Subject: Servo motor for our feed axes, 6,000 a year

Hello,

We build feed axes for a large maker of packaging machines, who reopens our price every year. We need a brushless servo motor with resolver feedback, without gearbox or brake. We are aiming at 230 euros a piece.

It must give 2.79 N m at standstill, 1.1 kW at 4,500 rpm and 11.76 N m at peak. Our 400 V three-phase drive supplies 3 A continuously and 15 A briefly. It reads a two-pole resolver (5 V, 4 kHz) and a PTC thermistor. Slow feeds must run without visible ripple.

The machine takes a 70 mm square flange with a 60 j6 pilot, 2.5 high, and four M5 screws on a 75 mm circle, fitted from the motor's side. The shaft end is 14 k6 x 30, smooth, with an M5 centre thread. The belt pulls 195 N across the middle of the shaft end, and up to 65 N acts along it either way. We want 15,000 hours from the bearings at full speed and load.

Axes sit side by side at 80 mm pitch. With both connectors facing the shaft, we have 190 mm behind the mounting face. On the connector side nothing, plugs included, may stand more than 85 mm from the shaft's axis. The axis travels, so please stay under 3.3 kg. Our cables have M23 x 1 plugs, one for power and one for feedback, and leave forwards or rearwards, so each connector must turn by half a turn.

The hall reaches 40 °C, with dust and splashing water: IP54. Some machines later get an oily gearbox, so our stock 15 x 32 x 5 shaft seal must fit without changing the motor.

We understand that you machine, grind, press, wind, pot, mould and paint, and buy castings of all kinds, forgings, extrusions, sheet parts, powder metal, rubber, magnets, bearings and electronics nearby.

Regards,
Purchasing, feed axes

## Design

**What the axis asks of the motor**

At 4,500 rpm, 1.1 kW is 2.33 N m, so the 2.79 N m at standstill sets the heat in the copper. The 11.76 N m peak sets the steel, the magnets and the torque path. The belt's 195 N acts 15 mm ahead of the mounting face. The flange leaves a round stator of little more than 60 mm, so torque has to come from length.

**Spending the 190 mm on steel**

I choose twelve teeth, each with its own coil, and eight poles. A lapped winding is the alternative. The body below is 171.8 long, so 18 mm are spare, or 9 at each end. The coil heads here stand 7.2 out of the steel, so lapped heads would have to cross three phases within about 16 mm. They would also need more copper that makes no torque.

The stack is 93 long, with a 34 bore and a 0.5 air gap. Torque follows length: two thirds of this stack would give 2.79 × 2/3 = 1.9 N m.

Separate tooth stacks would be easier to wind, but twelve of them must be joined in each motor. The price decides for whole rings from one progressive die. Between neighbouring coils a 1.4 mm lane stays free for the winding needle.

**Turns, current and heat**

Each tooth carries 56 turns of 0.5 mm wire, four coils in series a phase, in star. With 0.9 T in the gap, torque is 1.5 × √2 × 2 × 224 turns × 0.9 × 0.093 × 0.01675 × 0.866 = 1.15 N m/A, a little less with hot magnets. Standstill therefore takes about 2.5 A. The back EMF of about 70 V per 1,000 rpm is 315 V at 4,500, below the 400 V supply, which leaves 85 V for the winding's own drop.

The wire carries 2.54 / 0.196 = 13 A/mm², which is high. I therefore pot the winding in epoxy, so that its heat reaches the housing. The flux turns at 4 × 75 = 300 Hz, so the sheet is 0.35 mm M270-35A. I estimate 136 °C in the winding at rated speed; the thermistor trips at 155 °C. Standstill heats the copper (2.79 / 2.33)² = 1.4 times as much, and its temperature is still to be worked out.

Aramid liners 0.25 thick insulate the slots. Moulded PPS formers carry the wire over the ends. Stamped copper links in a moulded ring join the coils, which saves routing wires by hand.

**A rotor without ripple**

Twelve teeth and eight poles cog every 15°. The magnets stand in three rows, each turned 5° from the last, which cancels the main wave. Skewed magnets would do the same but cost more. One sintered core with three keyways serves all three rows, so one press tool is enough. The cores slide onto the shaft over a single 5 x 3 x 45 key and are bonded. A glass band holds the 24 magnets, and a brass ring at each end is drilled for balance.

The C45 shaft's smallest groove in the torque path is the ring's, at 14.3 mm. Bending there is 195 × 22 = 4,290 N mm, or 15 MPa, and peak torque adds 20 MPa of shear. With notch factors of 5 and 3 they make √(75² + 3 × 60²) = 128 MPa, against a fatigue strength of about 220 MPa.

**Bearings, and a seal that may come later**

The bearings' middles are 126 apart, and the belt pulls 27.5 ahead of the front one. That bearing carries 195 × 153.5 / 126 = 238 N across, the rear one 43 N. Along the shaft, 65 N of thrust and 110 N of preload can add to 175 N.

A 6002 is tempting: at 32 outside, its bore would take the seal directly. Rated at 5.6 kN, it would last only about 9,000 h under these loads. A 6202, rated at 7.65 kN with an equivalent load of about 0.44 kN, lasts (7.65 / 0.44)³ million turns, or about 19,000 h.

The 6202 is 35 outside and cannot pass the 34 stator bore, so it enters from the front. A pressed-in sleeve ahead of it brings the bore down to 32 for the seal. A bevelled circlip wedges the outer race against its shoulder, so the race has no end play. The rear 6201 floats under a wave spring. I estimate 90 N left at the worst sizes and hot, against 65 N of thrust and 7 N of rotor weight.

**One casting from pilot to stator**

An extruded body with a bolted front plate needs no large die, but it adds a joint, a seal and screws, and one more fit between bearing and stator. At 6,000 a year I put flange, bearing hub and stator seat into one A380 die casting. Iron would add about 0.8 kg to an estimated 0.48 kg housing and bring the motor to 3.7 kg.

The M5 heads need pockets behind the flange. These are undercuts along the axis, so the die opens sideways and slides form the inside. The stack is shrunk in at 180 °C, and a 3 mm pin keys it.

**The resolver end and two turning connectors**

The rear shield, also die-cast, holds the rear bearing, a bought size 15 resolver and a platform for the connectors. Straight M23 sockets would leave 50 mm above the platform for socket and plug, which is too little. Bought angled receptacles lay the plugs along the body. They stand side by side within the 70 mm width, and each turns about 223° before it meets the other.

**Leads and sealing**

Three 0.75 mm² phase leads and two thermistor leads pass windows in the shield. The earth lead starts at a lug on its bare web, and six resolver leads start behind it. Power and signals rise through separate holes, sleeved where they twist in the swivels. O-rings close the shield, the cover and the receptacles. Contact seals in the front bearing close the shaft exit.

**Building it and opening it again**

The stator is stacked, welded, wound, linked and tested, then shrunk in and potted round a mandrel. The front bearing follows, then the balanced rotor from the rear, the shaft's circlip and the sleeve. The shield goes on, then earth, resolver, receptacles and cover. The resolver is set with the rotor locked by direct current.

Four screws open the cover for access to the resolver, and four more release the shield, once the winding's leads are freed from the receptacles. A burnt winding cannot be repaired; that is the price of potting.

**Check against the brief**

- Standstill torque, 1.1 kW at 4,500 rpm: the currents fit the drive, 2.5 A against 3 A; voltage under load to be worked out, temperature to be tested.
- Peak 11.76 N m: I estimate 13 A with hot magnets, against 15 A; to be tested.
- Ripple: to be tested.
- Mounting face, shaft end, resolver, thermistor, M23 threads: met, with a 70 mm flange, 60 j6 x 2.5 pilot, four 5.8 holes on 75, 14 k6 x 30 with M5, two poles at 5 V and 4 kHz, PTC, M23 x 1. The upper two M5 screws need an angled key, because the platform stands behind them.
- Shaft loads: met, 128 MPa against about 220, and 90 N of spring against 72 N along the shaft.
- Bearings, 15,000 h: met for fatigue, at about 19,000 h; grease life in a hot motor is to be tested.
- 80 mm pitch: met, about 70 wide with the connectors forwards or rearwards. On the way round they reach 57 from the axis, so they are turned before the next motor is mounted.
- 190 mm behind the face: met, 171.8. A connector turned rearwards reaches 191.5.
- 85 mm from the axis: met, 74 over the receptacles; a plug of 28 mm diameter reaches 75.
- Mass: met, 2.9 kg against 3.3.
- Half a turn of each connector: met, about 223°.
- IP54 at 40 °C: to be tested. The shaft exit is the weak spot until the extra seal is fitted; if water passes, every motor needs that seal.
- Shaft seal 15 x 32 x 5: fits by size; its grip in the sleeve is to be tested.
- 230 euros: not costed, which must be done before dies are ordered. The one-piece housing, whole-ring laminations, single rotor core and bought receptacles serve it.

design.py (build123d, millimetres) builds the pieces and their assembly, and ends with product, the parts list, where each made piece names the folder of its shop programs. Its other words: bodies: what moves as one, the first standing still; joins: how the copies of a body hold; joints: a tree, each at 0 in the pose drawn; holds_by: the pair that keeps a setting, or hand, or load; flexible: thin and springy; stops: copies that meet at the end of a range; cables: drawn only; order: each copy with the way it comes from, and how far; show: about six seconds of the product at work; stands: false if it is held, hung or bolted down; mounted: what a wall, door or bench holds; part_of: the larger machine; in_place: wound, tied or threaded where it sits; yearly: how many are made in a year; spec: the ratings, loads, sizes and flows of such a product; turn: leaves its place by turning; drives: what moves each axis; tolerances: datums, sizes and fits that matter, by piece. Part 1 of 2:

FILE: design.py
"""Brushless servo motor, 70 mm frame, long stack: 2.79 N m at standstill, 1.1 kW at 4,500 rpm on 400 V, resolver, no brake.

Pieces round the shaft are built along their own Z, which is the motor's axis and runs rearward; their Y is up.
A size that ends in _AT is a distance behind the mounting face.
"""
import functools
import math

from build123d import *


# Mounting face: IEC 60072 flange, pilot 60 j6, four holes for M5 on 75; shaft end 14 k6 x 30
FRAME = 70
AXIS_HEIGHT = FRAME / 2
FLANGE_T, FLANGE_CORNER_D, CORNER_CHAMFER = 7, 90, 0.6
PILOT_D, PILOT_H = 60, 2.5
BOLT_CIRCLE, BOLT_HOLE_D = 75, 5.8
DISH_D, DISH_FLOOR_D = 43, 38.5
SHAFT_D, SHAFT_OUT = 14, 30
BODY_L = 171.8

# Housing
HOUSING_L = 137.5  # one casting with the flange
FLAT_W, RECESS_R, RECESS_END_R, EDGE_R = 40, 5, 1.5, 1
BARREL_D, BARREL_AT, BARREL_NOSE_R = 69, 20.5, 3
DRAFT = 1
LEAD_IN = 0.4
SEAT_D, MOUTH_D, MOUTH_L = 62, 62.4, 5  # stator seat and register of the rear shield
COIL_ROOM_D, COIL_ROOM_AT = 59.6, 23
HUB_D, HUB_END_AT, HUB_HOLE_D = 41.5, 20.3, 30
POCKET_FLOOR_AT, POCKET_RIBS, RIB_T, RIB_END_AT = 3, 4, 2.5, 19
RECESS_WALL, RECESS_END_WALL = 2.5, 1.7  # thinner where the formers reach past the recesses' ends
CORE_DRAFT, CAST_R = 2.5, 0.8
SCREW_FAR, SCREW_NEAR = 30.1, 16.8  # rear screws stand in the corners of the flats
SHIELD_SCREWS = [(i * SCREW_FAR, j * SCREW_NEAR) for i, j in ((1, 1), (-1, 1), (-1, -1), (1, -1))]
COVER_SCREWS = [(i * SCREW_NEAR, j * SCREW_FAR) for i, j in ((1, 1), (-1, 1), (-1, -1), (1, -1))]
M4_THREAD_L, M4_DRILL_L = 10, 12
DOWEL, DOWEL_D, DOWEL_L, DOWEL_IN, DOWEL_REAMING = (14, 31.4), 3, 8, 4, 0.1  # off every pattern of holes, so the rear shield goes on one way only
STATOR_PIN_AT, STATOR_PIN_L, STATOR_PIN_R = 115, 5, 29.9  # a dowel under the label clocks and keys the stator
LABEL_L, LABEL_W, LABEL_R, LABEL_T, LABEL_AT = 52, 26, 1.5, 0.1, 105
RATING_L, RATING_W, RATING_AT = 64, 16, 75

# Bearings (bore, outside, width, outside of the inner ring) and what holds them
FRONT_BORE, FRONT_OD, FRONT_W, FRONT_RING_D = 15, 35, 11, 21.4  # 6202-2RS
REAR_BORE, REAR_OD, REAR_W, REAR_RING_D = 12, 32, 10, 18.4  # 6201-2RS
FRONT_BEARING_AT, REAR_BEARING_AT, BALL_D = 7, 133.5, 5.5
# The bevelled circlip wedges the front bearing against its shoulder, and takes up 0.2 of scatter as it spreads
BORE_RING_D, BORE_RING_T, BEVEL, BEVEL_W, BORE_GROOVE_D, BORE_GROOVE_BACK = 36.2, 1.5, 15, 1.4, 37.8, 0.3
SHAFT_RING_T, SHAFT_GROOVE_W, SHAFT_GROOVE_D = 1, 1.1, 14.3  # DIN 471 15 x 1
SPRING_OD, SPRING_ID, SPRING_T, SPRING_GAP, SPRING_TURNS, SPRING_WAVES = 31.4, 25, 0.4, 2.2, 3, 3.5
SLEEVE_BORE, SLEEVE_L, SLEEVE_GRIP = 32, 5, 0.06  # seat for a shaft seal 15 x 32 x 5
CORD, GROOVE_W, GROOVE_DEPTH = 1.5, 2, 1.2  # O-rings, squeezed by a fifth
SLIP = 0.04

# Stator: twelve teeth, each with a coil of 56 turns of 0.5 mm wire, four coils a phase in star
TEETH, FIRST_TOOTH = 12, 120
PITCH = 360 / TEETH
CORE_AT, CORE_L, SHEET_T = 28, 93, 0.35  # thin, low-loss sheet: the flux turns at 300 Hz at the rated speed
CORE_END_AT = CORE_AT + CORE_L
STACKING = 0.97  # the share of steel in the pressed stack; the last packet makes up its length within half a sheet
SHEETS, PACKET_SHEETS, END_SHEETS = int(STACKING * CORE_L / SHEET_T), 53, 8  # stacked in packets, then welded; only the end sheets have holes for the formers' pegs
SHEET_PITCH = CORE_L / SHEETS  # a sheet with its insulating varnish and its burr
STATOR_D, STATOR_BORE = SEAT_D + 0.1, 34  # shrunk into a seat of M7: 0.10 to 0.13 tight when cold, 0.04 at least when the thermistor trips
TOOTH_W, SLOT_IN, SLOT_OUT, SLOT_MOUTH, SLOT_R = 4.6, 18, 27.5, 2, 0.6
PEG_HOLE, PEG_R, PEG_L, PEG_PLAY, WELD_GROOVE_D = (1.8, 1.4), 27.4, 2.5, 0.1, 2
NOTCH_ANGLE, NOTCH_W, NOTCH_FLOOR_R, NOTCH_R = 90 - FIRST_TOOTH, DOWEL_D + 0.1, STATOR_PIN_R - 0.2, 0.3  # behind the top tooth, for the stator's pin
LINER_T, LINER_MOUTH, CUFF = 0.25, 1.6, 2.5  # the liner overhangs the tooth tips and stands out at both ends
LINER_L = CORE_L + 2 * CUFF
WEDGE_R, WEDGE_W, WEDGE_T, WEDGE_CORNER = 18.68, 4.6, 0.3, 0.5  # lies on both lips of the liner and closes the slot
FORMER_H, FOOT_H, SADDLE_H, SADDLE_R, FORMER_BACK_R = 7.2, CUFF + 0.1, CUFF + 0.7, 0.5, 28.6
WINDING_IN, WINDING_OUT, COIL_GAP = 19, 26.9, 0.7  # two gaps make the lane of the winding needle
WIRE_D, TAIL_ANGLE, TAIL_IN_R, TAIL_OUT_R, TAIL_PROUD = 0.5, 9, 20, 26, 0.3  # each end of a coil is the single wire, stripped and tinned
CARRIER_AT, CARRIER_T, CARRIER_ID, CARRIER_RIM = CORE_END_AT + FORMER_H, 1.2, 35, 1
NEST_FLOOR, NEST_PLAY, FUNNEL_D, GUIDE_D = 0.9, 0.1, 1.6, 0.8  # funnels lead the wire ends up into the nests of links and terminals
LINK_AT, LINK_T, LINK_W, LINK_EYE_D, LINK_HOLE_D = CARRIER_AT + NEST_FLOOR, 0.46, 1.1, 1.9, 0.9
TERMINAL_D, TERMINAL_L, TERMINAL_FOOT = 2.2, 5, 1  # the lead is crimped 4 deep in its barrel
SHRINK_T, SHRINK_L = 0.4, 7  # a sleeve covers each terminal from the potting up onto the lead's insulation
SENSOR_R, SENSOR_D, SENSOR_AT, SENSOR_END_AT = 23, 1.8, CORE_END_AT + 3.6, 132.5
SENSOR_ANGLES = [(k - 1.5) * PITCH for k in range(3)]  # a bead between each pair of phases
POTTING_END_AT = 131  # topped up to this level within 0.6 after the vacuum: over all joints, 2 short of the shield and below its register

# Rotor: eight poles, north and south in turn, in three rows
POLES, ROWS = 8, 3
SKEW = 360 / math.lcm(TEETH, POLES) / ROWS  # each row is turned by a third of the cogging pitch, which cancels the cogging
ROW_TURNS = [(row - 1) * SKEW for row in range(ROWS)]
ROW_L = CORE_L / ROWS
COLLAR_D, CORE_BORE, CORE_PLAY, NECK_D = 20, 17, 0.02, 16  # the cores slide on cold over one key, and are bonded
SHAFT_KEY_W, SHAFT_KEY_H, SHAFT_KEY_L, KEYSEAT_DEPTH, KEYWAY_DEPTH, KEYWAY_PLAY = 5, 3, 45, 1.9, 1.2, 0.05  # low key DIN 6885-3 A 5 x 3 x 45, on top
SHAFT_KEY_AT = CORE_AT + CORE_L / 2
KEYSEATS = [(0, SHAFT_KEY_L), (-34, 18), (34, 18)]  # place and length; the two short ones stay empty and balance the key
KEYWAY_ANGLES = [90 + (row - 1) * 3 * 360 / POLES - turn for row, turn in enumerate(ROW_TURNS)]  # each core has three keyways, one for each row
BALANCE_D, BALANCE_T = 31, 3  # a ring at each end is drilled until the rotor is within G2.5; a hole of 3 x 2.5 takes off 2 g mm
SEAT_AT, SEAT_END_AT = CORE_AT - BALANCE_T, CORE_END_AT + BALANCE_T
ROTOR_CORE_D, MAGNET_T, MAGNET_ARC, BAND_T = 27.6, 2.5, 38, 0.2
KEY_W, KEY_H, CORE_CHAMFER = 1.5, 1, 0.5
RELIEF_W, RELIEF_DEPTH = 1.1, 0.2
NUT_THREAD, NUT_PITCH, NUT_H, THREAD_RELIEF_W, SHAFT_END_AT = 8, 0.75, 4, 1.5, 168.5
CENTRE_THREAD, CENTRE_THREAD_L, CENTRE_DRILL_L, CENTRE_SINK_D = 5, 12.5, 16, 8  # DIN 332 centre hole, M5
TAIL_CENTRE_D = 3.5

# Size 15 frameless resolver: its rotor is clocked roughly under the nut, its stator finely under the clamps
# Both parts slide onto their seats, H6 on h5 and h7 in H7, which keeps them within the runout that the resolver allows
RESOLVER_AT, RESOLVER_D, RESOLVER_L, RESOLVER_BORE, RESOLVER_ROTOR_D = 147.5, 36.83, 16.1, 10, 21
RESOLVER_LAND, RESOLVER_GROOVE_W, RESOLVER_GROOVE_D, RESOLVER_SEAT = 2.4, 2, 34.4, 1
OUTLET_ANGLE, OUTLET_H = -25, 1
CLAMP_CIRCLE, CLAMP_D, CLAMP_FOOT_D, CLAMP_T, CLAMP_FLAT, CLAMP_SCREW_L = 44, 9.4, 6.9, 1.8, 3.3, 10
CLAMP_FOOT_H = RESOLVER_LAND - RESOLVER_SEAT
HEEL_X, HEEL_H = 1.9, 0.3  # the clamp lies level on its heel and its lip, with the screw between them
CLAMP_SCREWS = [(0, CLAMP_CIRCLE / 2), (0, -CLAMP_CIRCLE / 2)]
EARTH_R, EARTH_ANGLE, LUG_T, WASHER_T = 23, 205, 0.8, 0.5

# Rear shield; its own Z starts at the joint with the housing
SHIELD_L, PLATFORM_W = 29, 62
SPIGOT_L, SPIGOT_BORE, SPIGOT_LAND, SPIGOT_FLARE = 4.5, 56.6, 1.2, 1  # the flare leads the spigot over the phase terminals
SHIELD_HUB_D, SHIELD_HOLE_D, SHIELD_ROOM_D = 38.5, 23, 54.4
SPRING_SEAT_Z = REAR_BEARING_AT - HOUSING_L + REAR_W + SPRING_GAP
RESOLVER_Z = RESOLVER_AT - HOUSING_L
WEB_Z, WEB_T = RESOLVER_Z + RESOLVER_SEAT, 3
WINDOWS, WINDOW_IN_R, WINDOW_OUT_R = [(50, 50), (142, 74)], 20.4, 27.7  # middle and arc; they reach out to the wall, so that the leads bend over no ledge
SHIELD_RIBS, BOSS_D, BOSS_Z = (0, 238, 315), 6, 2.5
M4_L, M4_SEAT_Z, M4_HOLE_D, M4_SINK_D = 30, 21.5, 4.5, 7.5
M3_L, M3_HOLE_D, M3_THREAD_L, M3_DRILL_L = 8, 3.4, 5.75, 6.5
WINDOW_R = (WINDOW_IN_R + WINDOW_OUT_R) / 2
LEAD_HOLE_D, LEAD_HOLE_END, LEAD_RISE = 13.5, 15, 23.5  # over the axis: where the hole has run out into the room, and where the leads enter it
DOWEL_HOLE_D, DOWEL_HOLE_L = DOWEL_D + 0.1, DOWEL_L - DOWEL_IN + 0.4  # reamed
# Holes that the die cores into both faces to thin the corners: place, diameter, depth
FRONT_CORES = [(place, 5, 17) for place in COVER_SCREWS[2:]]
REAR_CORES = [((side * x, y), diameter, depth) for x, y, diameter, depth in ((25.7, 23.9, 5.8, 22), (10.5, -30, 4, 12)) for side in (-1, 1)]

# Rear cover
COVER_AT = HOUSING_L + SHIELD_L
COVER_T, COVER_WALL = BODY_L - COVER_AT, 2.3
COVER_D, COVER_EAR_R, COVER_ROOM_D, COVER_DRAFT = 61, 4.7, 47.6, 2
COVER_SCREW_L, COVER_SINK_D = 10, 6.72
GUARD_R, GUARD_T, GUARD_GAP = 17.4, 1.6, 0.5  # a wall that reaches to the resolver keeps the leads off the turning nut
PRY_R, PRY_W, PRY_H = 28.7, 6, 1.5  # a notch for a screwdriver under each side of the rim

# Angled, rotatable M23 sockets; their own Z is the swivel's axis, and the mouth looks along -X
SOCKET_AT, SOCKET_Y = 151.5, 15.7
BASE_W, BASE_T, BASE_HOLES, BASE_SEAL_D = 25.7, 3, 19.8, 17
SWIVEL_D, SWIVEL_BORE, SWIVEL_SEAL_Z, BEAD_D, BEAD_Z, BEAD_H = 20.4, 15, 8.2, 22.4, 10.2, 1.8
SKIRT_Z, SOCKET_H, SOCKET_TOP = 6, 26, 39.2
ELBOW_D, ELBOW_W, ELBOW_BORE, BAND_W, TAPER_X, TAIL_X = 26, 25.6, 17.4, 10.6, -3.5, 16.5
FLUTE_ANGLES, FLUTE_D, FLUTE_FROM, FLUTE_TO = (33, 46, 59), 1.5, -19.5, 6
MOUTH_X, COLLAR_X, COLLAR_L, SOCKET_COLLAR_D = -40, -25.4, 4, 27
NOSE_D, NOSE_BORE, M23_D, M23_PITCH, THREAD_END_X = 21.6, 20, 23, 1, -27
POWER_TURNS, FEEDBACK_TURNS = 8, 12
TONGUE_T, TAIL_SCREW_X, TAIL_SCREW_L = 2.6, 12.8, 6
INSERT_BACK_X, INSERT_FACE_X, LINING_T = -17, -30, 1.2
CHAMBER_L, BARREL_L, BARREL_WALL, CRIMP_L = 4, 7.5, 0.35, 3.5  # each crimp ends 4 deep in its own chamber: 5 to the shell through air and along the insert
PHASE_PINS, EARTH_PIN = [(-0.5, 0), (-3.5, -5), (-3.5, 5)], (-6.5, 0)  # U, V, W
POWER_PIN_D, POWER_TIP_X, EARTH_TIP_X, SIGNAL_PIN_D, SIGNAL_TIP_X = 2, -38.3, -39.8, 1, -37  # earth makes first and breaks last
CODING_W, CODING_H = 2, 1.2  # a rib in each shell clocks the insert; the plug is keyed by the same rib, or by the nose in the power insert
POWER_CODING, FEEDBACK_CODING = (0, INSERT_FACE_X + 1), (190, MOUTH_X + 1.5)  # angle, and where the rib begins
SWIVEL_IN, SWIVEL_OUT = 11.3, 212  # alone a socket turns about 330 degrees; here each meets the other first
POWER_LEAD_D, SIGNAL_LEAD_D = 1.6, 0.9
BUNDLE_D, BUNDLE_L, BUNDLES = 8, 10.5, [(1.4, 0.2), (1, 0)]  # the leads are sleeved where they twist in the swivels


def polar(radius, degrees):
    return radius * math.cos(math.radians(degrees)), radius * math.sin(math.radians(degrees))


def slope(length, degrees):
    return length * math.tan(math.radians(degrees))


EARTH_SCREW = polar(EARTH_R, EARTH_ANGLE)
SIGNAL_PINS = [polar(5.7, 90 + 40 * k) for k in range(9)] + [polar(2.1, 90 + 120 * k) for k in range(3)]
BASE_SCREWS = [(i * BASE_HOLES / 2, j * BASE_HOLES / 2) for i in (-1, 1) for j in (-1, 1)]
BOLT_HOLES = [polar(BOLT_CIRCLE / 2, 45 + 90 * k) for k in range(4)]
UP = (Align.CENTER, Align.CENTER, Align.MIN)
DOWN = (Align.CENTER, Align.CENTER, Align.MAX)


def half_section(points):
    """The face that is revolved about Z, from (radius, z) corners."""
    with BuildSketch(Plane.XZ) as section:
        Polygon(*points, align=None)
    return section.sketch


def ring_section(bore, outside, length, edge):
    """Half section of a ring from z = 0 with all four edges chamfered."""
    a, b = bore / 2, outside / 2
    return half_section([(a + edge, 0), (b - edge, 0), (b, edge), (b, length - edge), (b - edge, length), (a + edge, length), (a, length - edge), (a, edge)])


def sector(inner, outer, arc, corner=0):
    """A piece of a ring, centred on +X."""
    with BuildSketch() as face:
        Circle(outer)
        Circle(inner, mode=Mode.SUBTRACT)
        Polygon((0, 0), polar(3 * outer, -arc / 2), polar(3 * outer, arc / 2), align=None, mode=Mode.INTERSECT)
        if corner:
            fillet([v for v in face.vertices() if abs(v.Y) > 0.01], corner)
    return face.sketch


def blind_hole(size, undersize, length, drill_l, point=118):
    """What a hole takes away, from z = 0 down, that is drilled under size and then tapped or reamed."""
    core = (size - undersize) / 2
    with BuildPart() as hole:
        revolve(half_section([(0, 0), (size / 2, 0), (size / 2, -length), (core, -length), (core, -drill_l), (0, -drill_l - slope(core, 90 - point / 2))]), Axis.Z)
    return hole.part


# ---------------------------------------------------------------- housing

def corner_recess(length):
    """What one corner recess takes from the square body, behind the flange."""
    half, far = FLAT_W / 2, FRAME
    with BuildPart() as recess:
        with BuildSketch() as section:
            wall = half + slope(FRAME / 2 - half, DRAFT)
            Polygon((wall, half), (far, half), (far, far), (wall - slope(far - half, DRAFT), far), align=None)
            fillet(section.vertices().sort_by_distance((0, 0, 0))[0], RECESS_R)
        extrude(amount=length + 1)
        split(bisect_by=Plane((0, FRAME / 2, FLANGE_T), z_dir=(0, slope(1, DRAFT), 1)))
        fillet([e for e in recess.faces().sort_by(Axis.Z)[0].edges() if max(e.center().X, e.center().Y) < far - 1], RECESS_END_R)
    return recess.part


@functools.cache
def housing_skin(stock=0):
    """The outside as the die gives it. The die opens along Y; stock lies on both ends."""
    half, length = FRAME / 2, HOUSING_L + stock
    with BuildPart() as quarter:
        with BuildSketch(Plane.XY.offset(-stock)):
            Polygon((0, 0), (half, 0), (half - slope(half, DRAFT), half), (0, half), align=None)
        extrude(amount=length + stock)
        add(corner_recess(length), mode=Mode.SUBTRACT)
        rims = [e for e in quarter.edges() if FLANGE_T + RECESS_END_R + 1 < e.center().Z < length - 1 and e.length > 100]
        fillet([e for e in rims if min(e.center().X, e.center().Y) > FLAT_W / 2 - 1 and max(e.center().X, e.center().Y) > half - 1], EDGE_R)
    with BuildPart() as skin:
        add(quarter.part)
        mirror(about=Plane.YZ)
        mirror(about=Plane.XZ)
        with BuildSketch(Plane.XZ) as barrel:
            Polygon((0, BARREL_AT), (28, BARREL_AT), (BARREL_D / 2, BARREL_AT + 1), (BARREL_D / 2, length), (0, length), align=None)
            fillet(barrel.vertices().group_by(Axis.X)[-1].sort_by(Axis.Y)[0], BARREL_NOSE_R)
        revolve(axis=Axis.Z)
        blend = lambda p: 28.5 < math.hypot(p.X, p.Y) < BARREL_D / 2 + 0.1 and min(abs(p.X), abs(p.Y)) > FLAT_W / 2 - 1 and BARREL_AT < p.Z < length - 1
        fillet([e for e in skin.edges() if blend(e @ 0.5) and abs((e @ 0).Z - (e @ 1).Z) + abs((e @ 0.5).Z - BARREL_AT - 3.5) > 0.3], EDGE_R)
    return skin.part


@functools.cache
def front_pockets():
    """The cored room round the front bearing's hub, less a rib and a wall under each corner recess."""
    outer, recess = COIL_ROOM_D / 2 - 0.3, FLAT_W / 2 + RECESS_R
    with BuildPart() as pockets:
        with BuildSketch(Plane.XY.offset(RIB_END_AT)) as openings:
            Circle(outer - 0.1)
            Circle(HUB_D / 2, mode=Mode.SUBTRACT)
            with PolarLocations(outer, POCKET_RIBS, 45):
                Rectangle(outer, RIB_T, mode=Mode.SUBTRACT)
            with GridLocations(2 * recess, 2 * recess, 2, 2):
                Circle(RECESS_R + RECESS_WALL, mode=Mode.SUBTRACT)
            fillet([v for v in openings.vertices() if abs(v.Y) > 1], 2 * CAST_R)
        extrude(amount=POCKET_FLOOR_AT - RIB_END_AT, taper=2)
        fillet(pockets.edges().group_by(Axis.Z)[0], CAST_R)
        with BuildSketch(Plane.XY.offset(RIB_END_AT)):
            Circle(outer - 0.1)
            with GridLocations(2 * recess, 2 * recess, 2, 2):
                Circle(RECESS_R + RECESS_END_WALL, mode=Mode.SUBTRACT)
        extrude(amount=COIL_ROOM_AT - RIB_END_AT, taper=-1)
        revolve(half_section([(0, RIB_END_AT), (HUB_D / 2, RIB_END_AT), (HUB_D / 2 - 0.1, HUB_END_AT), (0, HUB_END_AT)]), Axis.Z, mode=Mode.SUBTRACT)
    return pockets.part


COIL_ROOM = [(COIL_ROOM_D / 2, COIL_ROOM_AT), (COIL_ROOM_D / 2, CORE_AT)]
STATOR_SEAT = [(SEAT_D / 2, CORE_AT), (SEAT_D / 2, HOUSING_L - MOUTH_L - 0.5), (MOUTH_D / 2, HOUSING_L - MOUTH_L),
               (MOUTH_D / 2, HOUSING_L - 1), (MOUTH_D / 2 + LEAD_IN, HOUSING_L)]
FRONT_SEAT = [(DISH_D / 2, -PILOT_H), (DISH_FLOOR_D / 2, 0), (FRONT_OD / 2 + 0.3, 0), (FRONT_OD / 2, 0.3), (FRONT_OD / 2, FRONT_BEARING_AT + FRONT_W),
              (HUB_HOLE_D / 2, FRONT_BEARING_AT + FRONT_W), (HUB_HOLE_D / 2, HUB_END_AT)]
PILOT = [(PILOT_D / 2 - LEAD_IN, -PILOT_H), (PILOT_D / 2, LEAD_IN - PILOT_H), (PILOT_D / 2, 0)]
CORNERS = [(FLANGE_CORNER_D / 2 - CORNER_CHAMFER, 0), (FLANGE_CORNER_D / 2, CORNER_CHAMFER)]


def on_bevel(radius):
    """(radius, z) on the cone that the bore circlip and its groove share."""
    return radius, FRONT_BEARING_AT - BORE_RING_T + slope(radius - BORE_RING_D / 2 + BEVEL_W, BEVEL)


BORE_GROOVE = [on_bevel(FRONT_OD / 2 - 0.5), on_bevel(BORE_GROOVE_D / 2), *[(d / 2, FRONT_BEARING_AT + BORE_GROOVE_BACK) for d in (BORE_GROOVE_D, FRONT_OD - 1)]]


def make_housing():
    with BuildPart() as housing:
        add(housing_skin())
        revolve(half_section([(0, 0), *CORNERS, (FLANGE_CORNER_D / 2, BODY_L), (0, BODY_L)]), Axis.Z, mode=Mode.INTERSECT)
        revolve(half_section([(0, -PILOT_H), *PILOT, (0, 0)]), Axis.Z)
        revolve(half_section([(0, -PILOT_H), *FRONT_SEAT, (HUB_HOLE_D / 2, COIL_ROOM_AT), *COIL_ROOM, *STATOR_SEAT, (0, HOUSING_L)]), Axis.Z, mode=Mode.SUBTRACT)
        add(front_pockets(), mode=Mode.SUBTRACT)
        revolve(half_section(BORE_GROOVE), Axis.Z, mode=Mode.SUBTRACT)
        with Locations(Location((0, FRAME / 2, STATOR_PIN_AT), (-90, 0, 0))):
            Cylinder(DOWEL_D / 2, STATOR_PIN_L, align=DOWN, mode=Mode.SUBTRACT)
        with Locations(*BOLT_HOLES):
            Cylinder(BOLT_HOLE_D / 2, FLANGE_T + 1, align=UP, mode=Mode.SUBTRACT)
        with Locations(*[(x, y, HOUSING_L) for x, y in SHIELD_SCREWS]):
            add(blind_hole(4, 0.7, M4_THREAD_L, M4_DRILL_L), mode=Mode.SUBTRACT)
        with Locations((*DOWEL, HOUSING_L)):
            add(blind_hole(DOWEL_D, DOWEL_REAMING, DOWEL_IN + 0.5, DOWEL_IN + 1.5), mode=Mode.SUBTRACT)
    return housing.part


def make_seal_sleeve():
    with BuildPart() as sleeve:
        revolve(ring_section(SLEEVE_BORE, FRONT_OD + SLEEVE_GRIP, SLEEVE_L, 0.3), Axis.Z)
    return sleeve.part


def film(length, width):
    with BuildPart() as label:
        with BuildSketch():
            RectangleRounded(length, width, LABEL_R)
        extrude(amount=LABEL_T)
    return label.part


def make_approval_label():
    return film(LABEL_L, LABEL_W)


def make_rating_label():
    return film(RATING_L, RATING_W)


# ---------------------------------------------------------------- stator

def tooth_point(along, across):
    """A point given along and across the tooth that lies half a pitch below +X."""
    point = Vector(along, across).rotate(Axis.Z, -PITCH / 2)
    return point.X, point.Y


def slot_corners(inset=0):
    """Corners of the slot that is centred on +X."""
    near, far, side = SLOT_IN + inset, SLOT_OUT - inset, TOOTH_W / 2 + inset
    lower = [tooth_point(near, side), tooth_point(far, side)]
    stretch = 1 / math.cos(math.radians(PITCH / 2))
    return [(near * stretch, 0), *lower, (far * stretch, 0), *[(x, -y) for x, y in lower[::-1]]]


def slot(inset=0):
    with BuildSketch() as face:
        Polygon(*slot_corners(inset), align=None)
        fillet(face.vertices().sort_by(Axis.X)[1:], SLOT_R - inset)
    return face.sketch


@functools.cache
def lamination_outline():
    with BuildSketch() as outline:
        Circle(STATOR_D / 2)
        Circle(STATOR_BORE / 2, mode=Mode.SUBTRACT)
        with PolarLocations(0, TEETH, PITCH / 2):
            add(slot(), mode=Mode.SUBTRACT)
        with PolarLocations(SLOT_IN, TEETH, PITCH / 2):
            Rectangle(4, SLOT_MOUTH, mode=Mode.SUBTRACT)
        with PolarLocations(STATOR_D / 2, TEETH // 2):
            Circle(WELD_GROOVE_D / 2, mode=Mode.SUBTRACT)
        with PolarLocations(NOTCH_FLOOR_R, 1, NOTCH_ANGLE):
            RectangleRounded(NOTCH_W, NOTCH_W, NOTCH_R, align=(Align.MIN, Align.CENTER), mode=Mode.SUBTRACT)
    return outline.sketch


def make_lamination():
    with BuildPart() as lamination:
        extrude(lamination_outline(), SHEET_T)
    return lamination.part


def make_end_lamination():
    with BuildPart() as lamination:
        with BuildSketch():
            add(lamination_outline())
            with PolarLocations(PEG_R, TEETH):
                Rectangle(*PEG_HOLE, mode=Mode.SUBTRACT)
        extrude(amount=SHEET_T)
    return lamination.part


@functools.cache
def make_slot_liner():
    with BuildPart() as liner:
        with BuildSketch():
            add(slot())
            add(slot(LINER_T), mode=Mode.SUBTRACT)
            with Locations((SLOT_IN, 0)):
                Rectangle(4, LINER_MOUTH, mode=Mode.SUBTRACT)
        extrude(amount=LINER_L)
    return liner.part


@functools.cache
def make_slot_wedge():
    with BuildPart() as wedge:
        with BuildSketch():
            RectangleRounded(LINER_L, WEDGE_W, WEDGE_CORNER)
        extrude(amount=WEDGE_T)
    return wedge.part


SADDLE_W = TOOTH_W + 2 * LINER_T


@functools.cache
def make_coil_former():
    """Sits on the end of the tooth that lies along +X; its foot stands between the cuffs of two liners, and the wedges pass its narrow inner flange."""
    rise, above_cuffs = FORMER_H - FOOT_H, Plane.XY.offset(FOOT_H)
    with BuildPart() as former:
        with BuildSketch(Plane.YZ.offset(SLOT_IN)) as saddle:
            with Locations((0, FOOT_H)):
                Rectangle(SADDLE_W, SADDLE_H - FOOT_H, align=(Align.CENTER, Align.MIN))
            fillet(saddle.vertices().group_by(Axis.Y)[-1], SADDLE_R)
        extrude(amount=SLOT_OUT - SLOT_IN)
        with BuildSketch(above_cuffs):
            with Locations((WINDING_IN, 0)):
                RectangleRounded(1.7, SADDLE_W - 0.1, 0.4, align=(Align.MAX, Align.CENTER))
        extrude(amount=rise, taper=DRAFT)
        with BuildSketch(above_cuffs):
            with Locations((WINDING_OUT, 0)):
                Rectangle(5, 12.4, align=(Align.MIN, Align.CENTER))
        extrude(amount=rise, taper=DRAFT)
        Cone(FORMER_BACK_R, FORMER_BACK_R - slope(FORMER_H + 1, DRAFT), FORMER_H + 1, align=UP, mode=Mode.INTERSECT)
        with BuildSketch(above_cuffs):
            with Locations((FORMER_BACK_R - 0.2, 0)):
                Rectangle(10.9, TOOTH_W - 0.2, align=(Align.MAX, Align.CENTER))
        extrude(amount=-FOOT_H, taper=DRAFT)
        with BuildSketch():
            with Locations((PEG_R, 0)):
                Rectangle(*[side - PEG_PLAY for side in PEG_HOLE])
        extrude(amount=-PEG_L, taper=2 * DRAFT)
    return former.part


def winding_outline(along):
    """The outside of a coil's turns, where they fill their half of the slot."""
    build = slope(along, PITCH / 2) - COIL_GAP - SADDLE_W / 2
    with BuildSketch(Plane.YZ.offset(along)) as outline:
        with Locations((0, CORE_L / 2)):
            RectangleRounded(SADDLE_W + 2 * build, CORE_L + 2 * (SADDLE_H + build), SADDLE_R + build)
    return outline.sketch


TAILS = [polar(TAIL_IN_R, TAIL_ANGLE), polar(TAIL_OUT_R, -TAIL_ANGLE)]


@functools.cache
def make_coil():
    # The 56 turns are drawn as one solid
    with BuildPart() as coil:
        loft([winding_outline(WINDING_IN), winding_outline(WINDING_OUT)], ruled=True)
        with BuildSketch(Plane.XY.offset(CORE_L + SADDLE_H + 0.5)):
            with Locations(*TAILS):
                Circle(WIRE_D / 2)
        extrude(amount=FORMER_H - SADDLE_H - 0.5 + NEST_FLOOR + LINK_T + TAIL_PROUD)
        with BuildSketch(Plane.YZ):
            with Locations((0, CORE_L / 2)):
                RectangleRounded(SADDLE_W, CORE_L + 2 * SADDLE_H, SADDLE_R)
        extrude(amount=SLOT_OUT, mode=Mode.SUBTRACT)
    return coil.part


LINK_EYES = [TAILS[0], polar(TAIL_OUT_R, 3 * PITCH - TAIL_ANGLE)]
STAR_EYES = [polar(TAIL_IN_R, TAIL_ANGLE + k * PITCH) for k in range(3)]
LINK_PATH = [LINK_EYES[0], polar((TAIL_IN_R + TAIL_OUT_R) / 2, 1.5 * PITCH), LINK_EYES[1]]


def link_outline(path, eyes, play=0):
    with BuildSketch() as outline:
        SlotArc(Edge.make_three_point_arc(*path), LINK_W + 2 * play)
        with Locations(*eyes):
            Circle(LINK_EYE_D / 2 + play)
    return outline.sketch


def flat_link(path, eyes):
    with BuildPart() as link:
        extrude(link_outline(path, eyes), LINK_T, dir=(0, 0, 1))
        with Locations(*eyes):
            Hole(LINK_HOLE_D / 2)
    return link.part


@functools.cache
def make_coil_link():
    """From the inner tail of one coil to the outer tail of the next of its phase, three teeth on."""
    return flat_link(LINK_PATH, LINK_EYES)


@functools.cache
def make_star_link():
    return flat_link(STAR_EYES, STAR_EYES)


@functools.cache
def carrier_ring():
    inner, skirt, outer, high = CARRIER_ID / 2, FORMER_BACK_R + 0.05, FORMER_BACK_R + CARRIER_RIM, CARRIER_T + 1
    with BuildPart() as ring:
        with BuildSketch(Plane.XZ) as section:
            Polygon((inner, 0), (skirt, 0), (skirt + 0.1, -1.5), (outer - 0.05, -1.5), (outer, 0), (outer - 0.05, high), (skirt, high), (skirt - 0.05, CARRIER_T),
                    (inner + CARRIER_RIM + 0.1, CARRIER_T), (inner + CARRIER_RIM, high), (inner + 0.05, high), align=None)
            fillet([v for v in section.vertices() if inner + 0.5 < v.X < outer - 0.5 and -1 < v.Y < high - 0.5], 0.3)
        revolve(axis=Axis.Z)
    return ring.part


def carrier_funnels():
    with BuildPart() as funnels:
        with PolarLocations(0, TEETH):
            with Locations(*TAILS):
                Cone(FUNNEL_D / 2, GUIDE_D / 2, NEST_FLOOR, align=UP)
    return funnels.part


def make_link_carrier():
    """A ring on the rear formers: its skirt centres on their backs, and each link and terminal has a nest in it."""
    with BuildPart() as carrier:
        add(carrier_ring())
        with BuildSketch(Plane.XY.offset(NEST_FLOOR)):
            for k in range(TEETH - 3):
                add(Rot(0, 0, k * PITCH) * link_outline(LINK_PATH, LINK_EYES, NEST_PLAY))
            add(Rot(0, 0, (TEETH - 3) * PITCH) * link_outline(STAR_EYES, STAR_EYES, NEST_PLAY))
            with Locations(*[polar(TAIL_OUT_R, k * PITCH - TAIL_ANGLE) for k in range(3)]):
                Circle(TERMINAL_D / 2 + NEST_PLAY)
        extrude(amount=CARRIER_T - NEST_FLOOR, dir=(0, 0, 1), mode=Mode.SUBTRACT)
        add(carrier_funnels(), mode=Mode.SUBTRACT)
        with Locations(*[polar(SENSOR_R, a) for a in SENSOR_ANGLES]):
            Hole(SENSOR_D / 2 + NEST_PLAY)
    return carrier.part


def make_phase_terminal():
    """The lead is crimped in its barrel; its foot is soldered over the coil's tail, through the window."""
    with BuildPart() as terminal:
        Cylinder(TERMINAL_D / 2, TERMINAL_L, align=UP)
        Hole(LINK_HOLE_D / 2)
        with Locations((0, 0, TERMINAL_FOOT)):
            Cylinder(POWER_LEAD_D / 2, TERMINAL_L, align=UP, mode=Mode.SUBTRACT)
        with Locations(Location((0, 0, TERMINAL_FOOT + 0.2), (0, 90, 0))):
            Cylinder(0.35, TERMINAL_D, align=UP, mode=Mode.SUBTRACT)
    return terminal.part


def terminal_sleeve_outline(wall):
    wide, narrow, foot = TERMINAL_D / 2 + wall, POWER_LEAD_D / 2 + wall, CARRIER_T - NEST_FLOOR
    return [(wide, foot), (wide, TERMINAL_L), (narrow, TERMINAL_L + 0.5), (narrow, SHRINK_L)]


def make_terminal_sleeve():
    """As shrunk."""
    with BuildPart() as sleeve:
        revolve(half_section(terminal_sleeve_outline(SHRINK_T) + terminal_sleeve_outline(0)[::-1]), Axis.Z)
    return sleeve.part


def make_thermistor():
    """Three sleeved beads in series, joined by a pair of wires that lies on the carrier; the two leads leave the first."""
    pair_z = CARRIER_AT + CARRIER_T - SENSOR_AT
    with BuildPart() as sensor:
        for angle, length in zip(SENSOR_ANGLES, (SENSOR_END_AT - SENSOR_AT, pair_z + 1.2, pair_z + 1.2)):
            with Locations(polar(SENSOR_R, angle)):
                Cylinder(SENSOR_D / 2, length, align=UP)
        fillet(sensor.edges().group_by(Axis.Z)[0], 0.7)
        with BuildSketch(Plane.XY.offset(pair_z)):
            add(Rot(0, 0, SENSOR_ANGLES[1]) * sector(SENSOR_R - 0.7, SENSOR_R + 0.7, 2 * PITCH))
        extrude(amount=SIGNAL_LEAD_D)
    return sensor.part


def on_tooth(k, at):
    return Location((0, 0, at), (0, 0, FIRST_TOOTH + k * PITCH))


SHEET_PLACES = [on_tooth(0, CORE_AT + k * SHEET_PITCH) for k in range(SHEETS)]
WEDGE_PLACES = [on_tooth(k + 0.5, CORE_AT + CORE_L / 2) * Location((WEDGE_R, 0, 0), (0, 90, 0)) for k in range(TEETH)]
LINER_PLACES = [on_tooth(k + 0.5, CORE_AT - CUFF) for k in range(TEETH)]
FORMER_PLACES = [on_tooth(k, CORE_AT) * Rot(180, 0, 0) for k in range(TEETH)] + [on_tooth(k, CORE_END_AT) for k in range(TEETH)]
COIL_PLACES = [on_tooth(k, CORE_AT) for k in range(TEETH)]
CARRIER_PLACE = on_tooth(0, CARRIER_AT)
LINK_PLACES = [on_tooth(k, LINK_AT) for k in range(TEETH - 3)]
STAR_PLACE = on_tooth(TEETH - 3, LINK_AT)
TERMINAL_PLACES = [on_tooth(k, LINK_AT) * Pos(TAILS[1]) for k in range(3)]
SENSOR_PLACE = on_tooth(0, SENSOR_AT)


def make_potting():
    """Epoxy that fills the housing round the winding; a mandrel keeps the bore free."""
    bore = STATOR_BORE / 2
    former, coil, link = make_coil_former(), make_coil(), make_coil_link()
    with BuildPart() as potting:
        revolve(half_section([(0, COIL_ROOM_AT), *COIL_ROOM, (0, CORE_AT)]), Axis.Z)
        add(front_pockets())
        Cylinder(bore, CORE_AT, align=UP, mode=Mode.SUBTRACT)
        revolve(half_section([(bore, CORE_END_AT), (SEAT_D / 2, CORE_END_AT), (SEAT_D / 2, POTTING_END_AT), (bore, POTTING_END_AT)]), Axis.Z)
        with BuildSketch(Plane.XY.offset(CORE_AT)):
            with PolarLocations(0, TEETH, FIRST_TOOTH + PITCH / 2):
                with Locations((bore + 0.1, 0)):
                    Rectangle(WEDGE_R - bore, SLOT_MOUTH, align=(Align.MIN, Align.CENTER))
                with Locations((SLOT_IN, 0)):
                    Rectangle(SLOT_OUT - SLOT_IN + 0.3, 2 * COIL_GAP - 0.1, align=(Align.MIN, Align.CENTER))
        extrude(amount=CORE_L)
        add([place * coil for place in COIL_PLACES], mode=Mode.SUBTRACT)
        add([place * former for place in FORMER_PLACES], mode=Mode.SUBTRACT)
        add([place * make_slot_liner() for place in LINER_PLACES], mode=Mode.SUBTRACT)
        add([place * make_slot_wedge() for place in WEDGE_PLACES], mode=Mode.SUBTRACT)
        add(CARRIER_PLACE * carrier_ring(), mode=Mode.SUBTRACT)
        add([place * link for place in LINK_PLACES] + [STAR_PLACE * make_star_link()], mode=Mode.SUBTRACT)
        add(SENSOR_PLACE * make_thermistor(), mode=Mode.SUBTRACT)
        with Locations(*TERMINAL_PLACES):
            Cylinder(TERMINAL_D / 2 + SHRINK_T, TERMINAL_L, align=UP, mode=Mode.SUBTRACT)
    return potting.solids().sort_by(SortBy.VOLUME)[-1]


# ---------------------------------------------------------------- rotor

FRONT_SHOULDER_AT = FRONT_BEARING_AT + FRONT_W
THREAD_AT = RESOLVER_AT + RESOLVER_L - 0.1
THREAD_RELIEF_D = NUT_THREAD - 1.2
# Journals that are ground: diameter, from, to
JOURNALS = [(SHAFT_D, -SHAFT_OUT, 0), (FRONT_BORE, 0, FRONT_SHOULDER_AT), (CORE_BORE - CORE_PLAY, SEAT_AT, SEAT_END_AT),
            (REAR_BORE, REAR_BEARING_AT, RESOLVER_AT), (RESOLVER_BORE, RESOLVER_AT, THREAD_AT - THREAD_RELIEF_W)]
# Grooves: root diameter, from, width
SHAFT_GROOVES = [(SHAFT_GROOVE_D, FRONT_BEARING_AT - SHAFT_GROOVE_W, SHAFT_GROOVE_W), (FRONT_BORE - 2 * RELIEF_DEPTH, FRONT_SHOULDER_AT - RELIEF_W, RELIEF_W),
                 (CORE_BORE - 2 * RELIEF_DEPTH, SEAT_AT, RELIEF_W), (REAR_BORE - 2 * RELIEF_DEPTH, REAR_BEARING_AT, RELIEF_W),
                 (RESOLVER_BORE - 2 * RELIEF_DEPTH, RESOLVER_AT, RELIEF_W), (THREAD_RELIEF_D, THREAD_AT - THREAD_RELIEF_W, THREAD_RELIEF_W)]


def shaft_outline(stock=0):
    """(radius, z) from the output end to the tail; stock lies on the journals."""
    out, front, core, rear, sensor = [d / 2 + stock for d, _, _ in JOURNALS]
    seat_end = JOURNALS[-1][2]
    return [(SHAFT_D / 2 - 0.6, -SHAFT_OUT), (out, 0.6 + stock - SHAFT_OUT), (out, 0), (front, front - out), (front, FRONT_SHOULDER_AT),
            (COLLAR_D / 2 - 0.3, FRONT_SHOULDER_AT), (COLLAR_D / 2, FRONT_SHOULDER_AT + 0.3), (COLLAR_D / 2, SEAT_AT - 0.3), (COLLAR_D / 2 - 0.3, SEAT_AT),
            (core, SEAT_AT), (core, SEAT_END_AT - 2.5 * stock), (NECK_D / 2, SEAT_END_AT + 2.5), (NECK_D / 2, REAR_BEARING_AT - 0.3), (NECK_D / 2 - 0.3, REAR_BEARING_AT),
            (rear, REAR_BEARING_AT), (rear, RESOLVER_AT - 0.3 - stock), (REAR_BORE / 2 - 0.3, RESOLVER_AT), (sensor, RESOLVER_AT),
            (sensor, seat_end - 0.3 - stock), (sensor - 0.3 - stock, seat_end), (NUT_THREAD / 2, seat_end), (NUT_THREAD / 2, SHAFT_END_AT - 0.6), (NUT_THREAD / 2 - 0.6, SHAFT_END_AT)]


KEYSEAT = Plane((0, CORE_BORE / 2 - KEYSEAT_DEPTH, SHAFT_KEY_AT), x_dir=(0, 0, 1), z_dir=(0, 1, 0))


def make_shaft_key():
    with BuildPart() as key:
        with BuildSketch():
            SlotOverall(SHAFT_KEY_L, SHAFT_KEY_W)
        extrude(amount=SHAFT_KEY_H)
        chamfer(key.edges().filter_by(Plane.XY), 0.2)
    return key.part


def make_shaft():
    with BuildPart() as shaft:
        revolve(half_section([(0, -SHAFT_OUT), *shaft_outline(), (0, SHAFT_END_AT)]), Axis.Z)
        for root, at, width in SHAFT_GROOVES:
            revolve(half_section([(root / 2, at), (COLLAR_D, at), (COLLAR_D, at + width), (root / 2, at + width)]), Axis.Z, mode=Mode.SUBTRACT)
        with Locations(Location((0, 0, -SHAFT_OUT), (180, 0, 0))):
            add(blind_hole(CENTRE_THREAD, 0.8, CENTRE_THREAD_L, CENTRE_DRILL_L), mode=Mode.SUBTRACT)
            Cone(0, CENTRE_SINK_D / 2, slope(CENTRE_SINK_D / 2, 60), align=DOWN, mode=Mode.SUBTRACT)
        with Locations((0, 0, SHAFT_END_AT)):
            Cone(0, TAIL_CENTRE_D / 2, slope(TAIL_CENTRE_D / 2, 60), align=DOWN, mode=Mode.SUBTRACT)
        with BuildSketch(KEYSEAT):
            for place, length in KEYSEATS:
                with Locations((place, 0)):
                    SlotOverall(length, SHAFT_KEY_W)
        extrude(amount=SHAFT_KEY_H, mode=Mode.SUBTRACT)
    return shaft.part


def rotor_core_outline():
    """Eight keys stand between the magnets, place them and carry their torque."""
    with BuildSketch() as outline:
        Circle(ROTOR_CORE_D / 2)
        with PolarLocations(ROTOR_CORE_D / 2, POLES, 180 / POLES):
            RectangleRounded(2 * KEY_H, KEY_W, 0.3)
    return outline.sketch


def rotor_core_bore(diameter):
    with BuildSketch() as bore:
        Circle(diameter / 2)
        for angle in KEYWAY_ANGLES:
            with PolarLocations(CORE_BORE / 2, 1, angle):
                RectangleRounded(2 * KEYWAY_DEPTH, SHAFT_KEY_W + KEYWAY_PLAY, 0.3)
    return bore.sketch


def make_rotor_core():
    with BuildPart() as core:
        extrude(rotor_core_outline(), ROW_L)
        extrude(rotor_core_bore(CORE_BORE), ROW_L, mode=Mode.SUBTRACT)
        bore, edge = CORE_BORE / 2, CORE_CHAMFER
        revolve(half_section([(0, 0), (bore + edge, 0), (bore, edge), (bore, ROW_L - edge), (bore + edge, ROW_L), (0, ROW_L)]), Axis.Z, mode=Mode.SUBTRACT)
    return core.part


def make_balance_ring():
    # The holes differ from rotor to rotor and are not drawn
    with BuildPart() as ring:
        revolve(ring_section(CORE_BORE, BALANCE_D, BALANCE_T, 0.3), Axis.Z)
    return ring.part


def make_magnet():
    with BuildPart() as magnet:
        extrude(sector(ROTOR_CORE_D / 2 + 0.02, ROTOR_CORE_D / 2 + MAGNET_T, MAGNET_ARC, 0.2), ROW_L - 0.1)
    return magnet.part


def make_rotor_band():
    with BuildPart() as band:
        with BuildSketch():
            Circle(ROTOR_CORE_D / 2 + MAGNET_T + BAND_T)
            Circle(ROTOR_CORE_D / 2 + MAGNET_T, mode=Mode.SUBTRACT)
        extrude(amount=CORE_L)
    return band.part


# ---------------------------------------------------------------- bearings, rings and spring

def make_inner_ring(bore, outside, width, shoulder_d):
    a, b = bore / 2, shoulder_d / 2
    with BuildPart() as ring:
        revolve(half_section([(a + 0.3, 0), (b, 0), (b, width), (a + 0.3, width), (a, width - 0.3), (a, 0.3)]), Axis.Z)
        with Locations((0, 0, width / 2)):
            Torus((bore + outside) / 4, BALL_D / 2 + 0.03, mode=Mode.SUBTRACT)
    return ring.part


def make_outer_ring(bore, outside, width, shoulder_d):
    """With both seals and the row of balls, which runs in the inner ring's track."""
    a, b, seal = shoulder_d / 2 + 0.2, outside / 2, outside / 2 - 2.2
    with BuildPart() as ring:
        revolve(half_section([(a, 0.3), (seal, 0.3), (seal, 0), (b - 0.3, 0), (b, 0.3), (b, width - 0.3), (b - 0.3, width),
                              (seal, width), (seal, width - 0.3), (a, width - 0.3)]), Axis.Z)
        with Locations((0, 0, width / 2)):
            Torus((bore + outside) / 4, BALL_D / 2)
    return ring.part


def make_bore_ring():
    rim = BORE_RING_D / 2
    with BuildPart() as ring:
        with BuildSketch():
            Circle(rim)
            with Locations((0, 0.6)):
                Circle(rim - 2.8, mode=Mode.SUBTRACT)
            with PolarLocations(rim - 3.2, 2, 72, 72):
                Circle(2.6)
                Circle(1.25, mode=Mode.SUBTRACT)
            Polygon((0, 0), polar(30, 81), polar(30, 99), align=None, mode=Mode.SUBTRACT)
        extrude(amount=BORE_RING_T)
        revolve(half_section([(rim - BEVEL_W, 0), (rim + 1, 0), (rim + 1, slope(BEVEL_W + 1, BEVEL))]), Axis.Z, mode=Mode.SUBTRACT)
    return ring.part


def make_shaft_ring():
    with BuildPart() as ring:
        with BuildSketch():
            with Locations((0, -0.4)):
                Circle(SHAFT_GROOVE_D / 2 + 1.8)
            with PolarLocations(SHAFT_GROOVE_D / 2 + 1.7, 2, 75, 60):
                Circle(1.8)
                Circle(0.85, mode=Mode.SUBTRACT)
            Circle(SHAFT_GROOVE_D / 2, mode=Mode.SUBTRACT)
            Rectangle(1.2, 20, align=(Align.CENTER, Align.MIN), mode=Mode.SUBTRACT)
        extrude(amount=SHAFT_RING_T)
    return ring.part


def make_wave_spring():
    """Crest to crest, 5.5 high when free and 110 N as fitted; the end crests are drawn 0.1 into what they press.

    Heat, the bearings' play and the worst sizes add 0.6 to its room, which leaves 90 N against 65 N of thrust and the rotor's 7 N.
    """
    pitch, span = SPRING_T + 0.02, SPRING_GAP + 0.2 - SPRING_T

    def height(turn):
        """Each turn's valleys stand on the crests of the turn before; the waves die away toward both ends of the wire."""
        level = lambda t: min(max(t - 0.75, 0) / (SPRING_TURNS - 0.5), 1) * (span + pitch)
        low, high = level(turn), max(level(turn + 1) - pitch, 0)
        return low + (high - low) * (1 - math.cos(2 * math.pi * SPRING_WAVES * turn)) / 2 - 0.1

    turns = [k / 28 for k in range(6, 28 * SPRING_TURNS - 5)]
    rims = [Edge.make_spline([Vector(*polar(d / 2, 360 * t), height(t)) for t in turns], parameters=turns) for d in (SPRING_ID, SPRING_OD)]
    with BuildPart() as spring:
        add(Solid.extrude(Face.make_surface_from_curves(*rims), (0, 0, SPRING_T)))
    return spring.part


def make_o_ring(bore):
    with BuildPart() as ring:
        Torus((bore + CORD) / 2, CORD / 2)
    return ring.part


# ---------------------------------------------------------------- rear shield and cover

def spigot_outline(bore):
    """(radius, z) of a spigot for this bore, from its nose to the joint face at z = 0."""
    r = (bore - SLIP) / 2
    return [(r - LEAD_IN, -SPIGOT_L), (r, LEAD_IN - SPIGOT_L), (r, 0)]


def spigot_groove(bore):
    root = bore / 2 - GROOVE_DEPTH
    return half_section([(root, -SPIGOT_LAND), (bore / 2, -SPIGOT_LAND), (bore / 2, -SPIGOT_LAND - GROOVE_W), (root, -SPIGOT_LAND - GROOVE_W)])


def shield_outline():
    """At the rear face: the housing's section with a boss at each screw and the sockets' platform."""
    half = FRAME / 2
    with BuildSketch() as outline:
        Circle(BARREL_D / 2 + 0.3)
        RectangleRounded(FRAME, 2 * (SCREW_NEAR + half - SCREW_FAR), half - SCREW_FAR)
        RectangleRounded(2 * SCREW_NEAR + 2 * COVER_EAR_R, FRAME, 3)
        with Locations((0, SCREW_NEAR)):
            Rectangle(PLATFORM_W, FLAT_W + 2, align=(Align.CENTER, Align.MIN))
        fillet([v for v in outline.vertices() if SCREW_NEAR + 3 < abs(v.Y) < half - 4], 1.5)
    return outline.sketch


@functools.cache
def shield_skin(stock=0):
    """The die parts at the rear face; the platform's top is machined square."""
    with BuildPart() as skin:
        with BuildSketch(Plane.XY.offset(SHIELD_L + stock)):
            add(shield_outline())
        extrude(amount=-SHIELD_L - 2 * stock, taper=DRAFT)
        split(bisect_by=Plane.XZ.offset(-FRAME / 2 - stock))
    return skin.part

@functools.cache
def shield_pockets():
    """What the die cores out from the front: the room round the hub, less ribs and bosses, and two windows for the leads."""
    top, floor = -SPIGOT_L - 1, WEB_Z - WEB_T
    inner, outer, lean = SHIELD_HUB_D / 2, SPIGOT_BORE / 2, slope(BOSS_Z - top, CORE_DRAFT)
    with BuildPart() as pockets:
        with BuildSketch(Plane.XY.offset(BOSS_Z)) as openings:
            Circle(outer - lean)
            Circle(inner + lean, mode=Mode.SUBTRACT)
            with Locations(*[Rot(0, 0, a) * Pos(outer, 0) for a in SHIELD_RIBS]):
                Rectangle(outer, RIB_T, mode=Mode.SUBTRACT)
            with Locations(*[Rot(0, 0, math.degrees(math.atan2(y, x))) * Pos(outer, 0) for x, y in WEB_SCREWS]):
                Rectangle(outer, BOSS_D, mode=Mode.SUBTRACT)
            fillet(openings.vertices(), 1.5 * CAST_R)
        extrude(amount=floor - BOSS_Z, taper=CORE_DRAFT)
        fillet(pockets.edges().group_by(Axis.Z)[-1], CAST_R)
        revolve(half_section([(inner, top), (outer + SPIGOT_FLARE + 1, top), (outer, SPIGOT_FLARE - SPIGOT_L), (outer - lean, BOSS_Z), (inner + lean, BOSS_Z)]), Axis.Z)
        with BuildSketch(Plane.XY.offset(floor - 1)):
            for middle, arc in WINDOWS:
                add(Rot(0, 0, middle) * sector(WINDOW_IN_R, WINDOW_OUT_R, arc, 2))
        extrude(amount=WEB_T + 2, taper=CORE_DRAFT)
    return pockets.part


def lead_holes(stock=0):
    """From the platform down into the shield, one under each socket; they run out into the room and its windows with no floor."""
    depth = FRAME / 2 + stock - LEAD_HOLE_END
    with BuildPart() as holes:
        with Locations(*[Location((y, FRAME / 2 + stock, SOCKET_AT - HOUSING_L), (-90, 0, 0)) for y in (-SOCKET_Y, SOCKET_Y)]):
            Cone(LEAD_HOLE_D / 2 - slope(depth, CORE_DRAFT), LEAD_HOLE_D / 2 + slope(stock, CORE_DRAFT), depth, align=DOWN)
        Cylinder(WINDOW_R, SHIELD_L, align=UP, mode=Mode.SUBTRACT)
    return holes.part


def cored_holes(cores, face_z, inward, stock=0):
    with BuildPart() as holes:
        for place, diameter, depth in cores:
            with BuildSketch(Plane.XY.offset(face_z - inward * stock)):
                with Locations(place):
                    Circle(diameter / 2 + slope(stock, CORE_DRAFT))
            extrude(amount=inward * (depth + stock), taper=CORE_DRAFT)
        fillet([e for e in holes.edges().filter_by(GeomType.CIRCLE) if abs(e.center().Z - face_z) > 1], 0.5)
    return holes.part


REAR_SEAT = [(REAR_OD / 2 + LEAD_IN, -SPIGOT_L), (REAR_OD / 2, LEAD_IN - SPIGOT_L), (REAR_OD / 2, SPRING_SEAT_Z),
             (SHIELD_HOLE_D / 2, SPRING_SEAT_Z), (SHIELD_HOLE_D / 2, RESOLVER_Z)]
RESOLVER_ROOM = [(RESOLVER_D / 2, RESOLVER_Z), (RESOLVER_D / 2, WEB_Z - 0.3), (RESOLVER_D / 2 + 0.3, WEB_Z), (SHIELD_ROOM_D / 2, WEB_Z),
                 (SHIELD_ROOM_D / 2, SHIELD_L - 1), (SHIELD_ROOM_D / 2 + LEAD_IN, SHIELD_L)]
PLATFORM_SCREWS = [(y + dy, SOCKET_AT - HOUSING_L + dx) for y in (-SOCKET_Y, SOCKET_Y) for dx, dy in BASE_SCREWS]
WEB_SCREWS = [*CLAMP_SCREWS, EARTH_SCREW]


def make_rear_shield():
    with BuildPart() as shield:
        add(shield_skin())
        revolve(half_section([(0, -SPIGOT_L), *spigot_outline(MOUTH_D), (0, 0)]), Axis.Z)
        revolve(spigot_groove(MOUTH_D), Axis.Z, mode=Mode.SUBTRACT)
        add(shield_pockets(), mode=Mode.SUBTRACT)
        revolve(half_section([(0, -SPIGOT_L), *REAR_SEAT, *RESOLVER_ROOM, (0, SHIELD_L)]), Axis.Z, mode=Mode.SUBTRACT)
        add([lead_holes(), cored_holes(FRONT_CORES, 0, 1), cored_holes(REAR_CORES, SHIELD_L, -1)], mode=Mode.SUBTRACT)
        with Locations(*[(x, y, SHIELD_L) for x, y in SHIELD_SCREWS]):
            CounterBoreHole(M4_HOLE_D / 2, M4_SINK_D / 2, SHIELD_L - M4_SEAT_Z, SHIELD_L)
        with Locations(*[(x, y, SHIELD_L) for x, y in COVER_SCREWS]):
            add(blind_hole(3, 0.5, M3_THREAD_L, M3_DRILL_L), mode=Mode.SUBTRACT)
        with Locations(Location((*DOWEL, 0), (180, 0, 0))):
            add(blind_hole(DOWEL_HOLE_D, DOWEL_REAMING, DOWEL_HOLE_L, DOWEL_HOLE_L + 0.6), mode=Mode.SUBTRACT)
        # Flat-bottomed, so that they stay clear of the sealed room
        with Locations(*[Location((x, FRAME / 2, z), (-90, 0, 0)) for x, z in PLATFORM_SCREWS]):
            add(blind_hole(3, 0.5, M3_THREAD_L, M3_DRILL_L, point=180), mode=Mode.SUBTRACT)
        with Locations(*[(x, y, WEB_Z) for x, y in WEB_SCREWS]):
            Cylinder(1.5, WEB_Z, align=DOWN, mode=Mode.SUBTRACT)
    return shield.part


def cover_outline():
    """Round at the sides, where it clears the shield's screws, and level with the flats above and below."""
    reach = math.hypot(SCREW_NEAR, SCREW_FAR)
    lean = math.degrees(math.atan2(SCREW_FAR, SCREW_NEAR) - math.acos((COVER_D / 2 - COVER_EAR_R) / reach))
    side, ear, top = polar(COVER_D / 2, lean), Vector(SCREW_NEAR, SCREW_FAR) + polar(COVER_EAR_R, lean), SCREW_FAR + COVER_EAR_R
    with BuildSketch() as outline:
        with BuildLine():
            RadiusArc((COVER_D / 2, 0), side, -COVER_D / 2)
            Line(side, ear)
            RadiusArc(ear, (SCREW_NEAR, top), -COVER_EAR_R)
            Line((SCREW_NEAR, top), (0, top))
            mirror(about=Plane.YZ)
            mirror(about=Plane.XZ)
        make_face()
    return outline.sketch


@functools.cache
def cover_skin():
    with BuildPart() as skin:
        extrude(cover_outline(), COVER_T, dir=(0, 0, 1), taper=COVER_DRAFT)
        fillet(skin.edges().group_by(Axis.Z)[-1], 0.8)
    return skin.part


def cover_room():
    """Inside the spigot, less the guard round the resolver's nut."""
    top, floor, tip = -SPIGOT_L - 1, COVER_T - COVER_WALL, RESOLVER_AT + RESOLVER_L + GUARD_GAP - COVER_AT
    half, lean = GUARD_T / 2, slope(floor - tip, 3)
    with BuildPart() as room:
        with BuildSketch(Plane.XZ) as section:
            Polygon((0, top), (COVER_ROOM_D / 2, top), (COVER_ROOM_D / 2 - slope(floor - top, 3), floor),
                    (GUARD_R + half + lean, floor), (GUARD_R + half, tip), (GUARD_R - half, tip), (GUARD_R - half - lean, floor), (0, floor), align=None)
            fillet(section.vertices().group_by(Axis.Y)[-1].sort_by(Axis.X)[1:], 1)
        revolve(axis=Axis.Z)
    return room.part


def pry_notches(stock=0):
    with BuildPart() as notches:
        with BuildSketch(Plane.XY.offset(PRY_H)):
            with PolarLocations(PRY_R, 2):
                RectangleRounded(PRY_W, PRY_W, 1, align=(Align.MIN, Align.CENTER))
        extrude(amount=-PRY_H - stock, taper=-5)
    return notches.part


def make_rear_cover():
    with BuildPart() as cover:
        add(cover_skin())
        revolve(half_section([(0, -SPIGOT_L), *spigot_outline(SHIELD_ROOM_D), (0, 0)]), Axis.Z)
        revolve(spigot_groove(SHIELD_ROOM_D), Axis.Z, mode=Mode.SUBTRACT)
        add([cover_room(), pry_notches()], mode=Mode.SUBTRACT)
        with Locations(*[(x, y, COVER_T) for x, y in COVER_SCREWS]):
            CounterSinkHole(M3_HOLE_D / 2, COVER_SINK_D / 2, COVER_T, 90)
    return cover.part


# ---------------------------------------------------------------- resolver

def make_resolver_stator():
    r, root, bore, end = RESOLVER_D / 2, RESOLVER_GROOVE_D / 2, RESOLVER_ROTOR_D / 2 + 0.3, RESOLVER_L
    a, b = RESOLVER_LAND, RESOLVER_LAND + RESOLVER_GROOVE_W
    with BuildPart() as stator:
        revolve(half_section([(bore, 0), (r, 0), (r, a), (root, a), (root, b), (r, b), (r, end - b), (root, end - b), (root, end - a), (r, end - a), (r, end),
                              (r - 2, end), (r - 2, end - 0.6), (bore + 0.6, end - 0.6), (bore + 0.6, end), (bore, end)]), Axis.Z)
        with Locations(Rot(0, 0, OUTLET_ANGLE) * Pos(r, 0, end / 2)):
            Box(2 * OUTLET_H, 2.5, 7)
    return stator.part
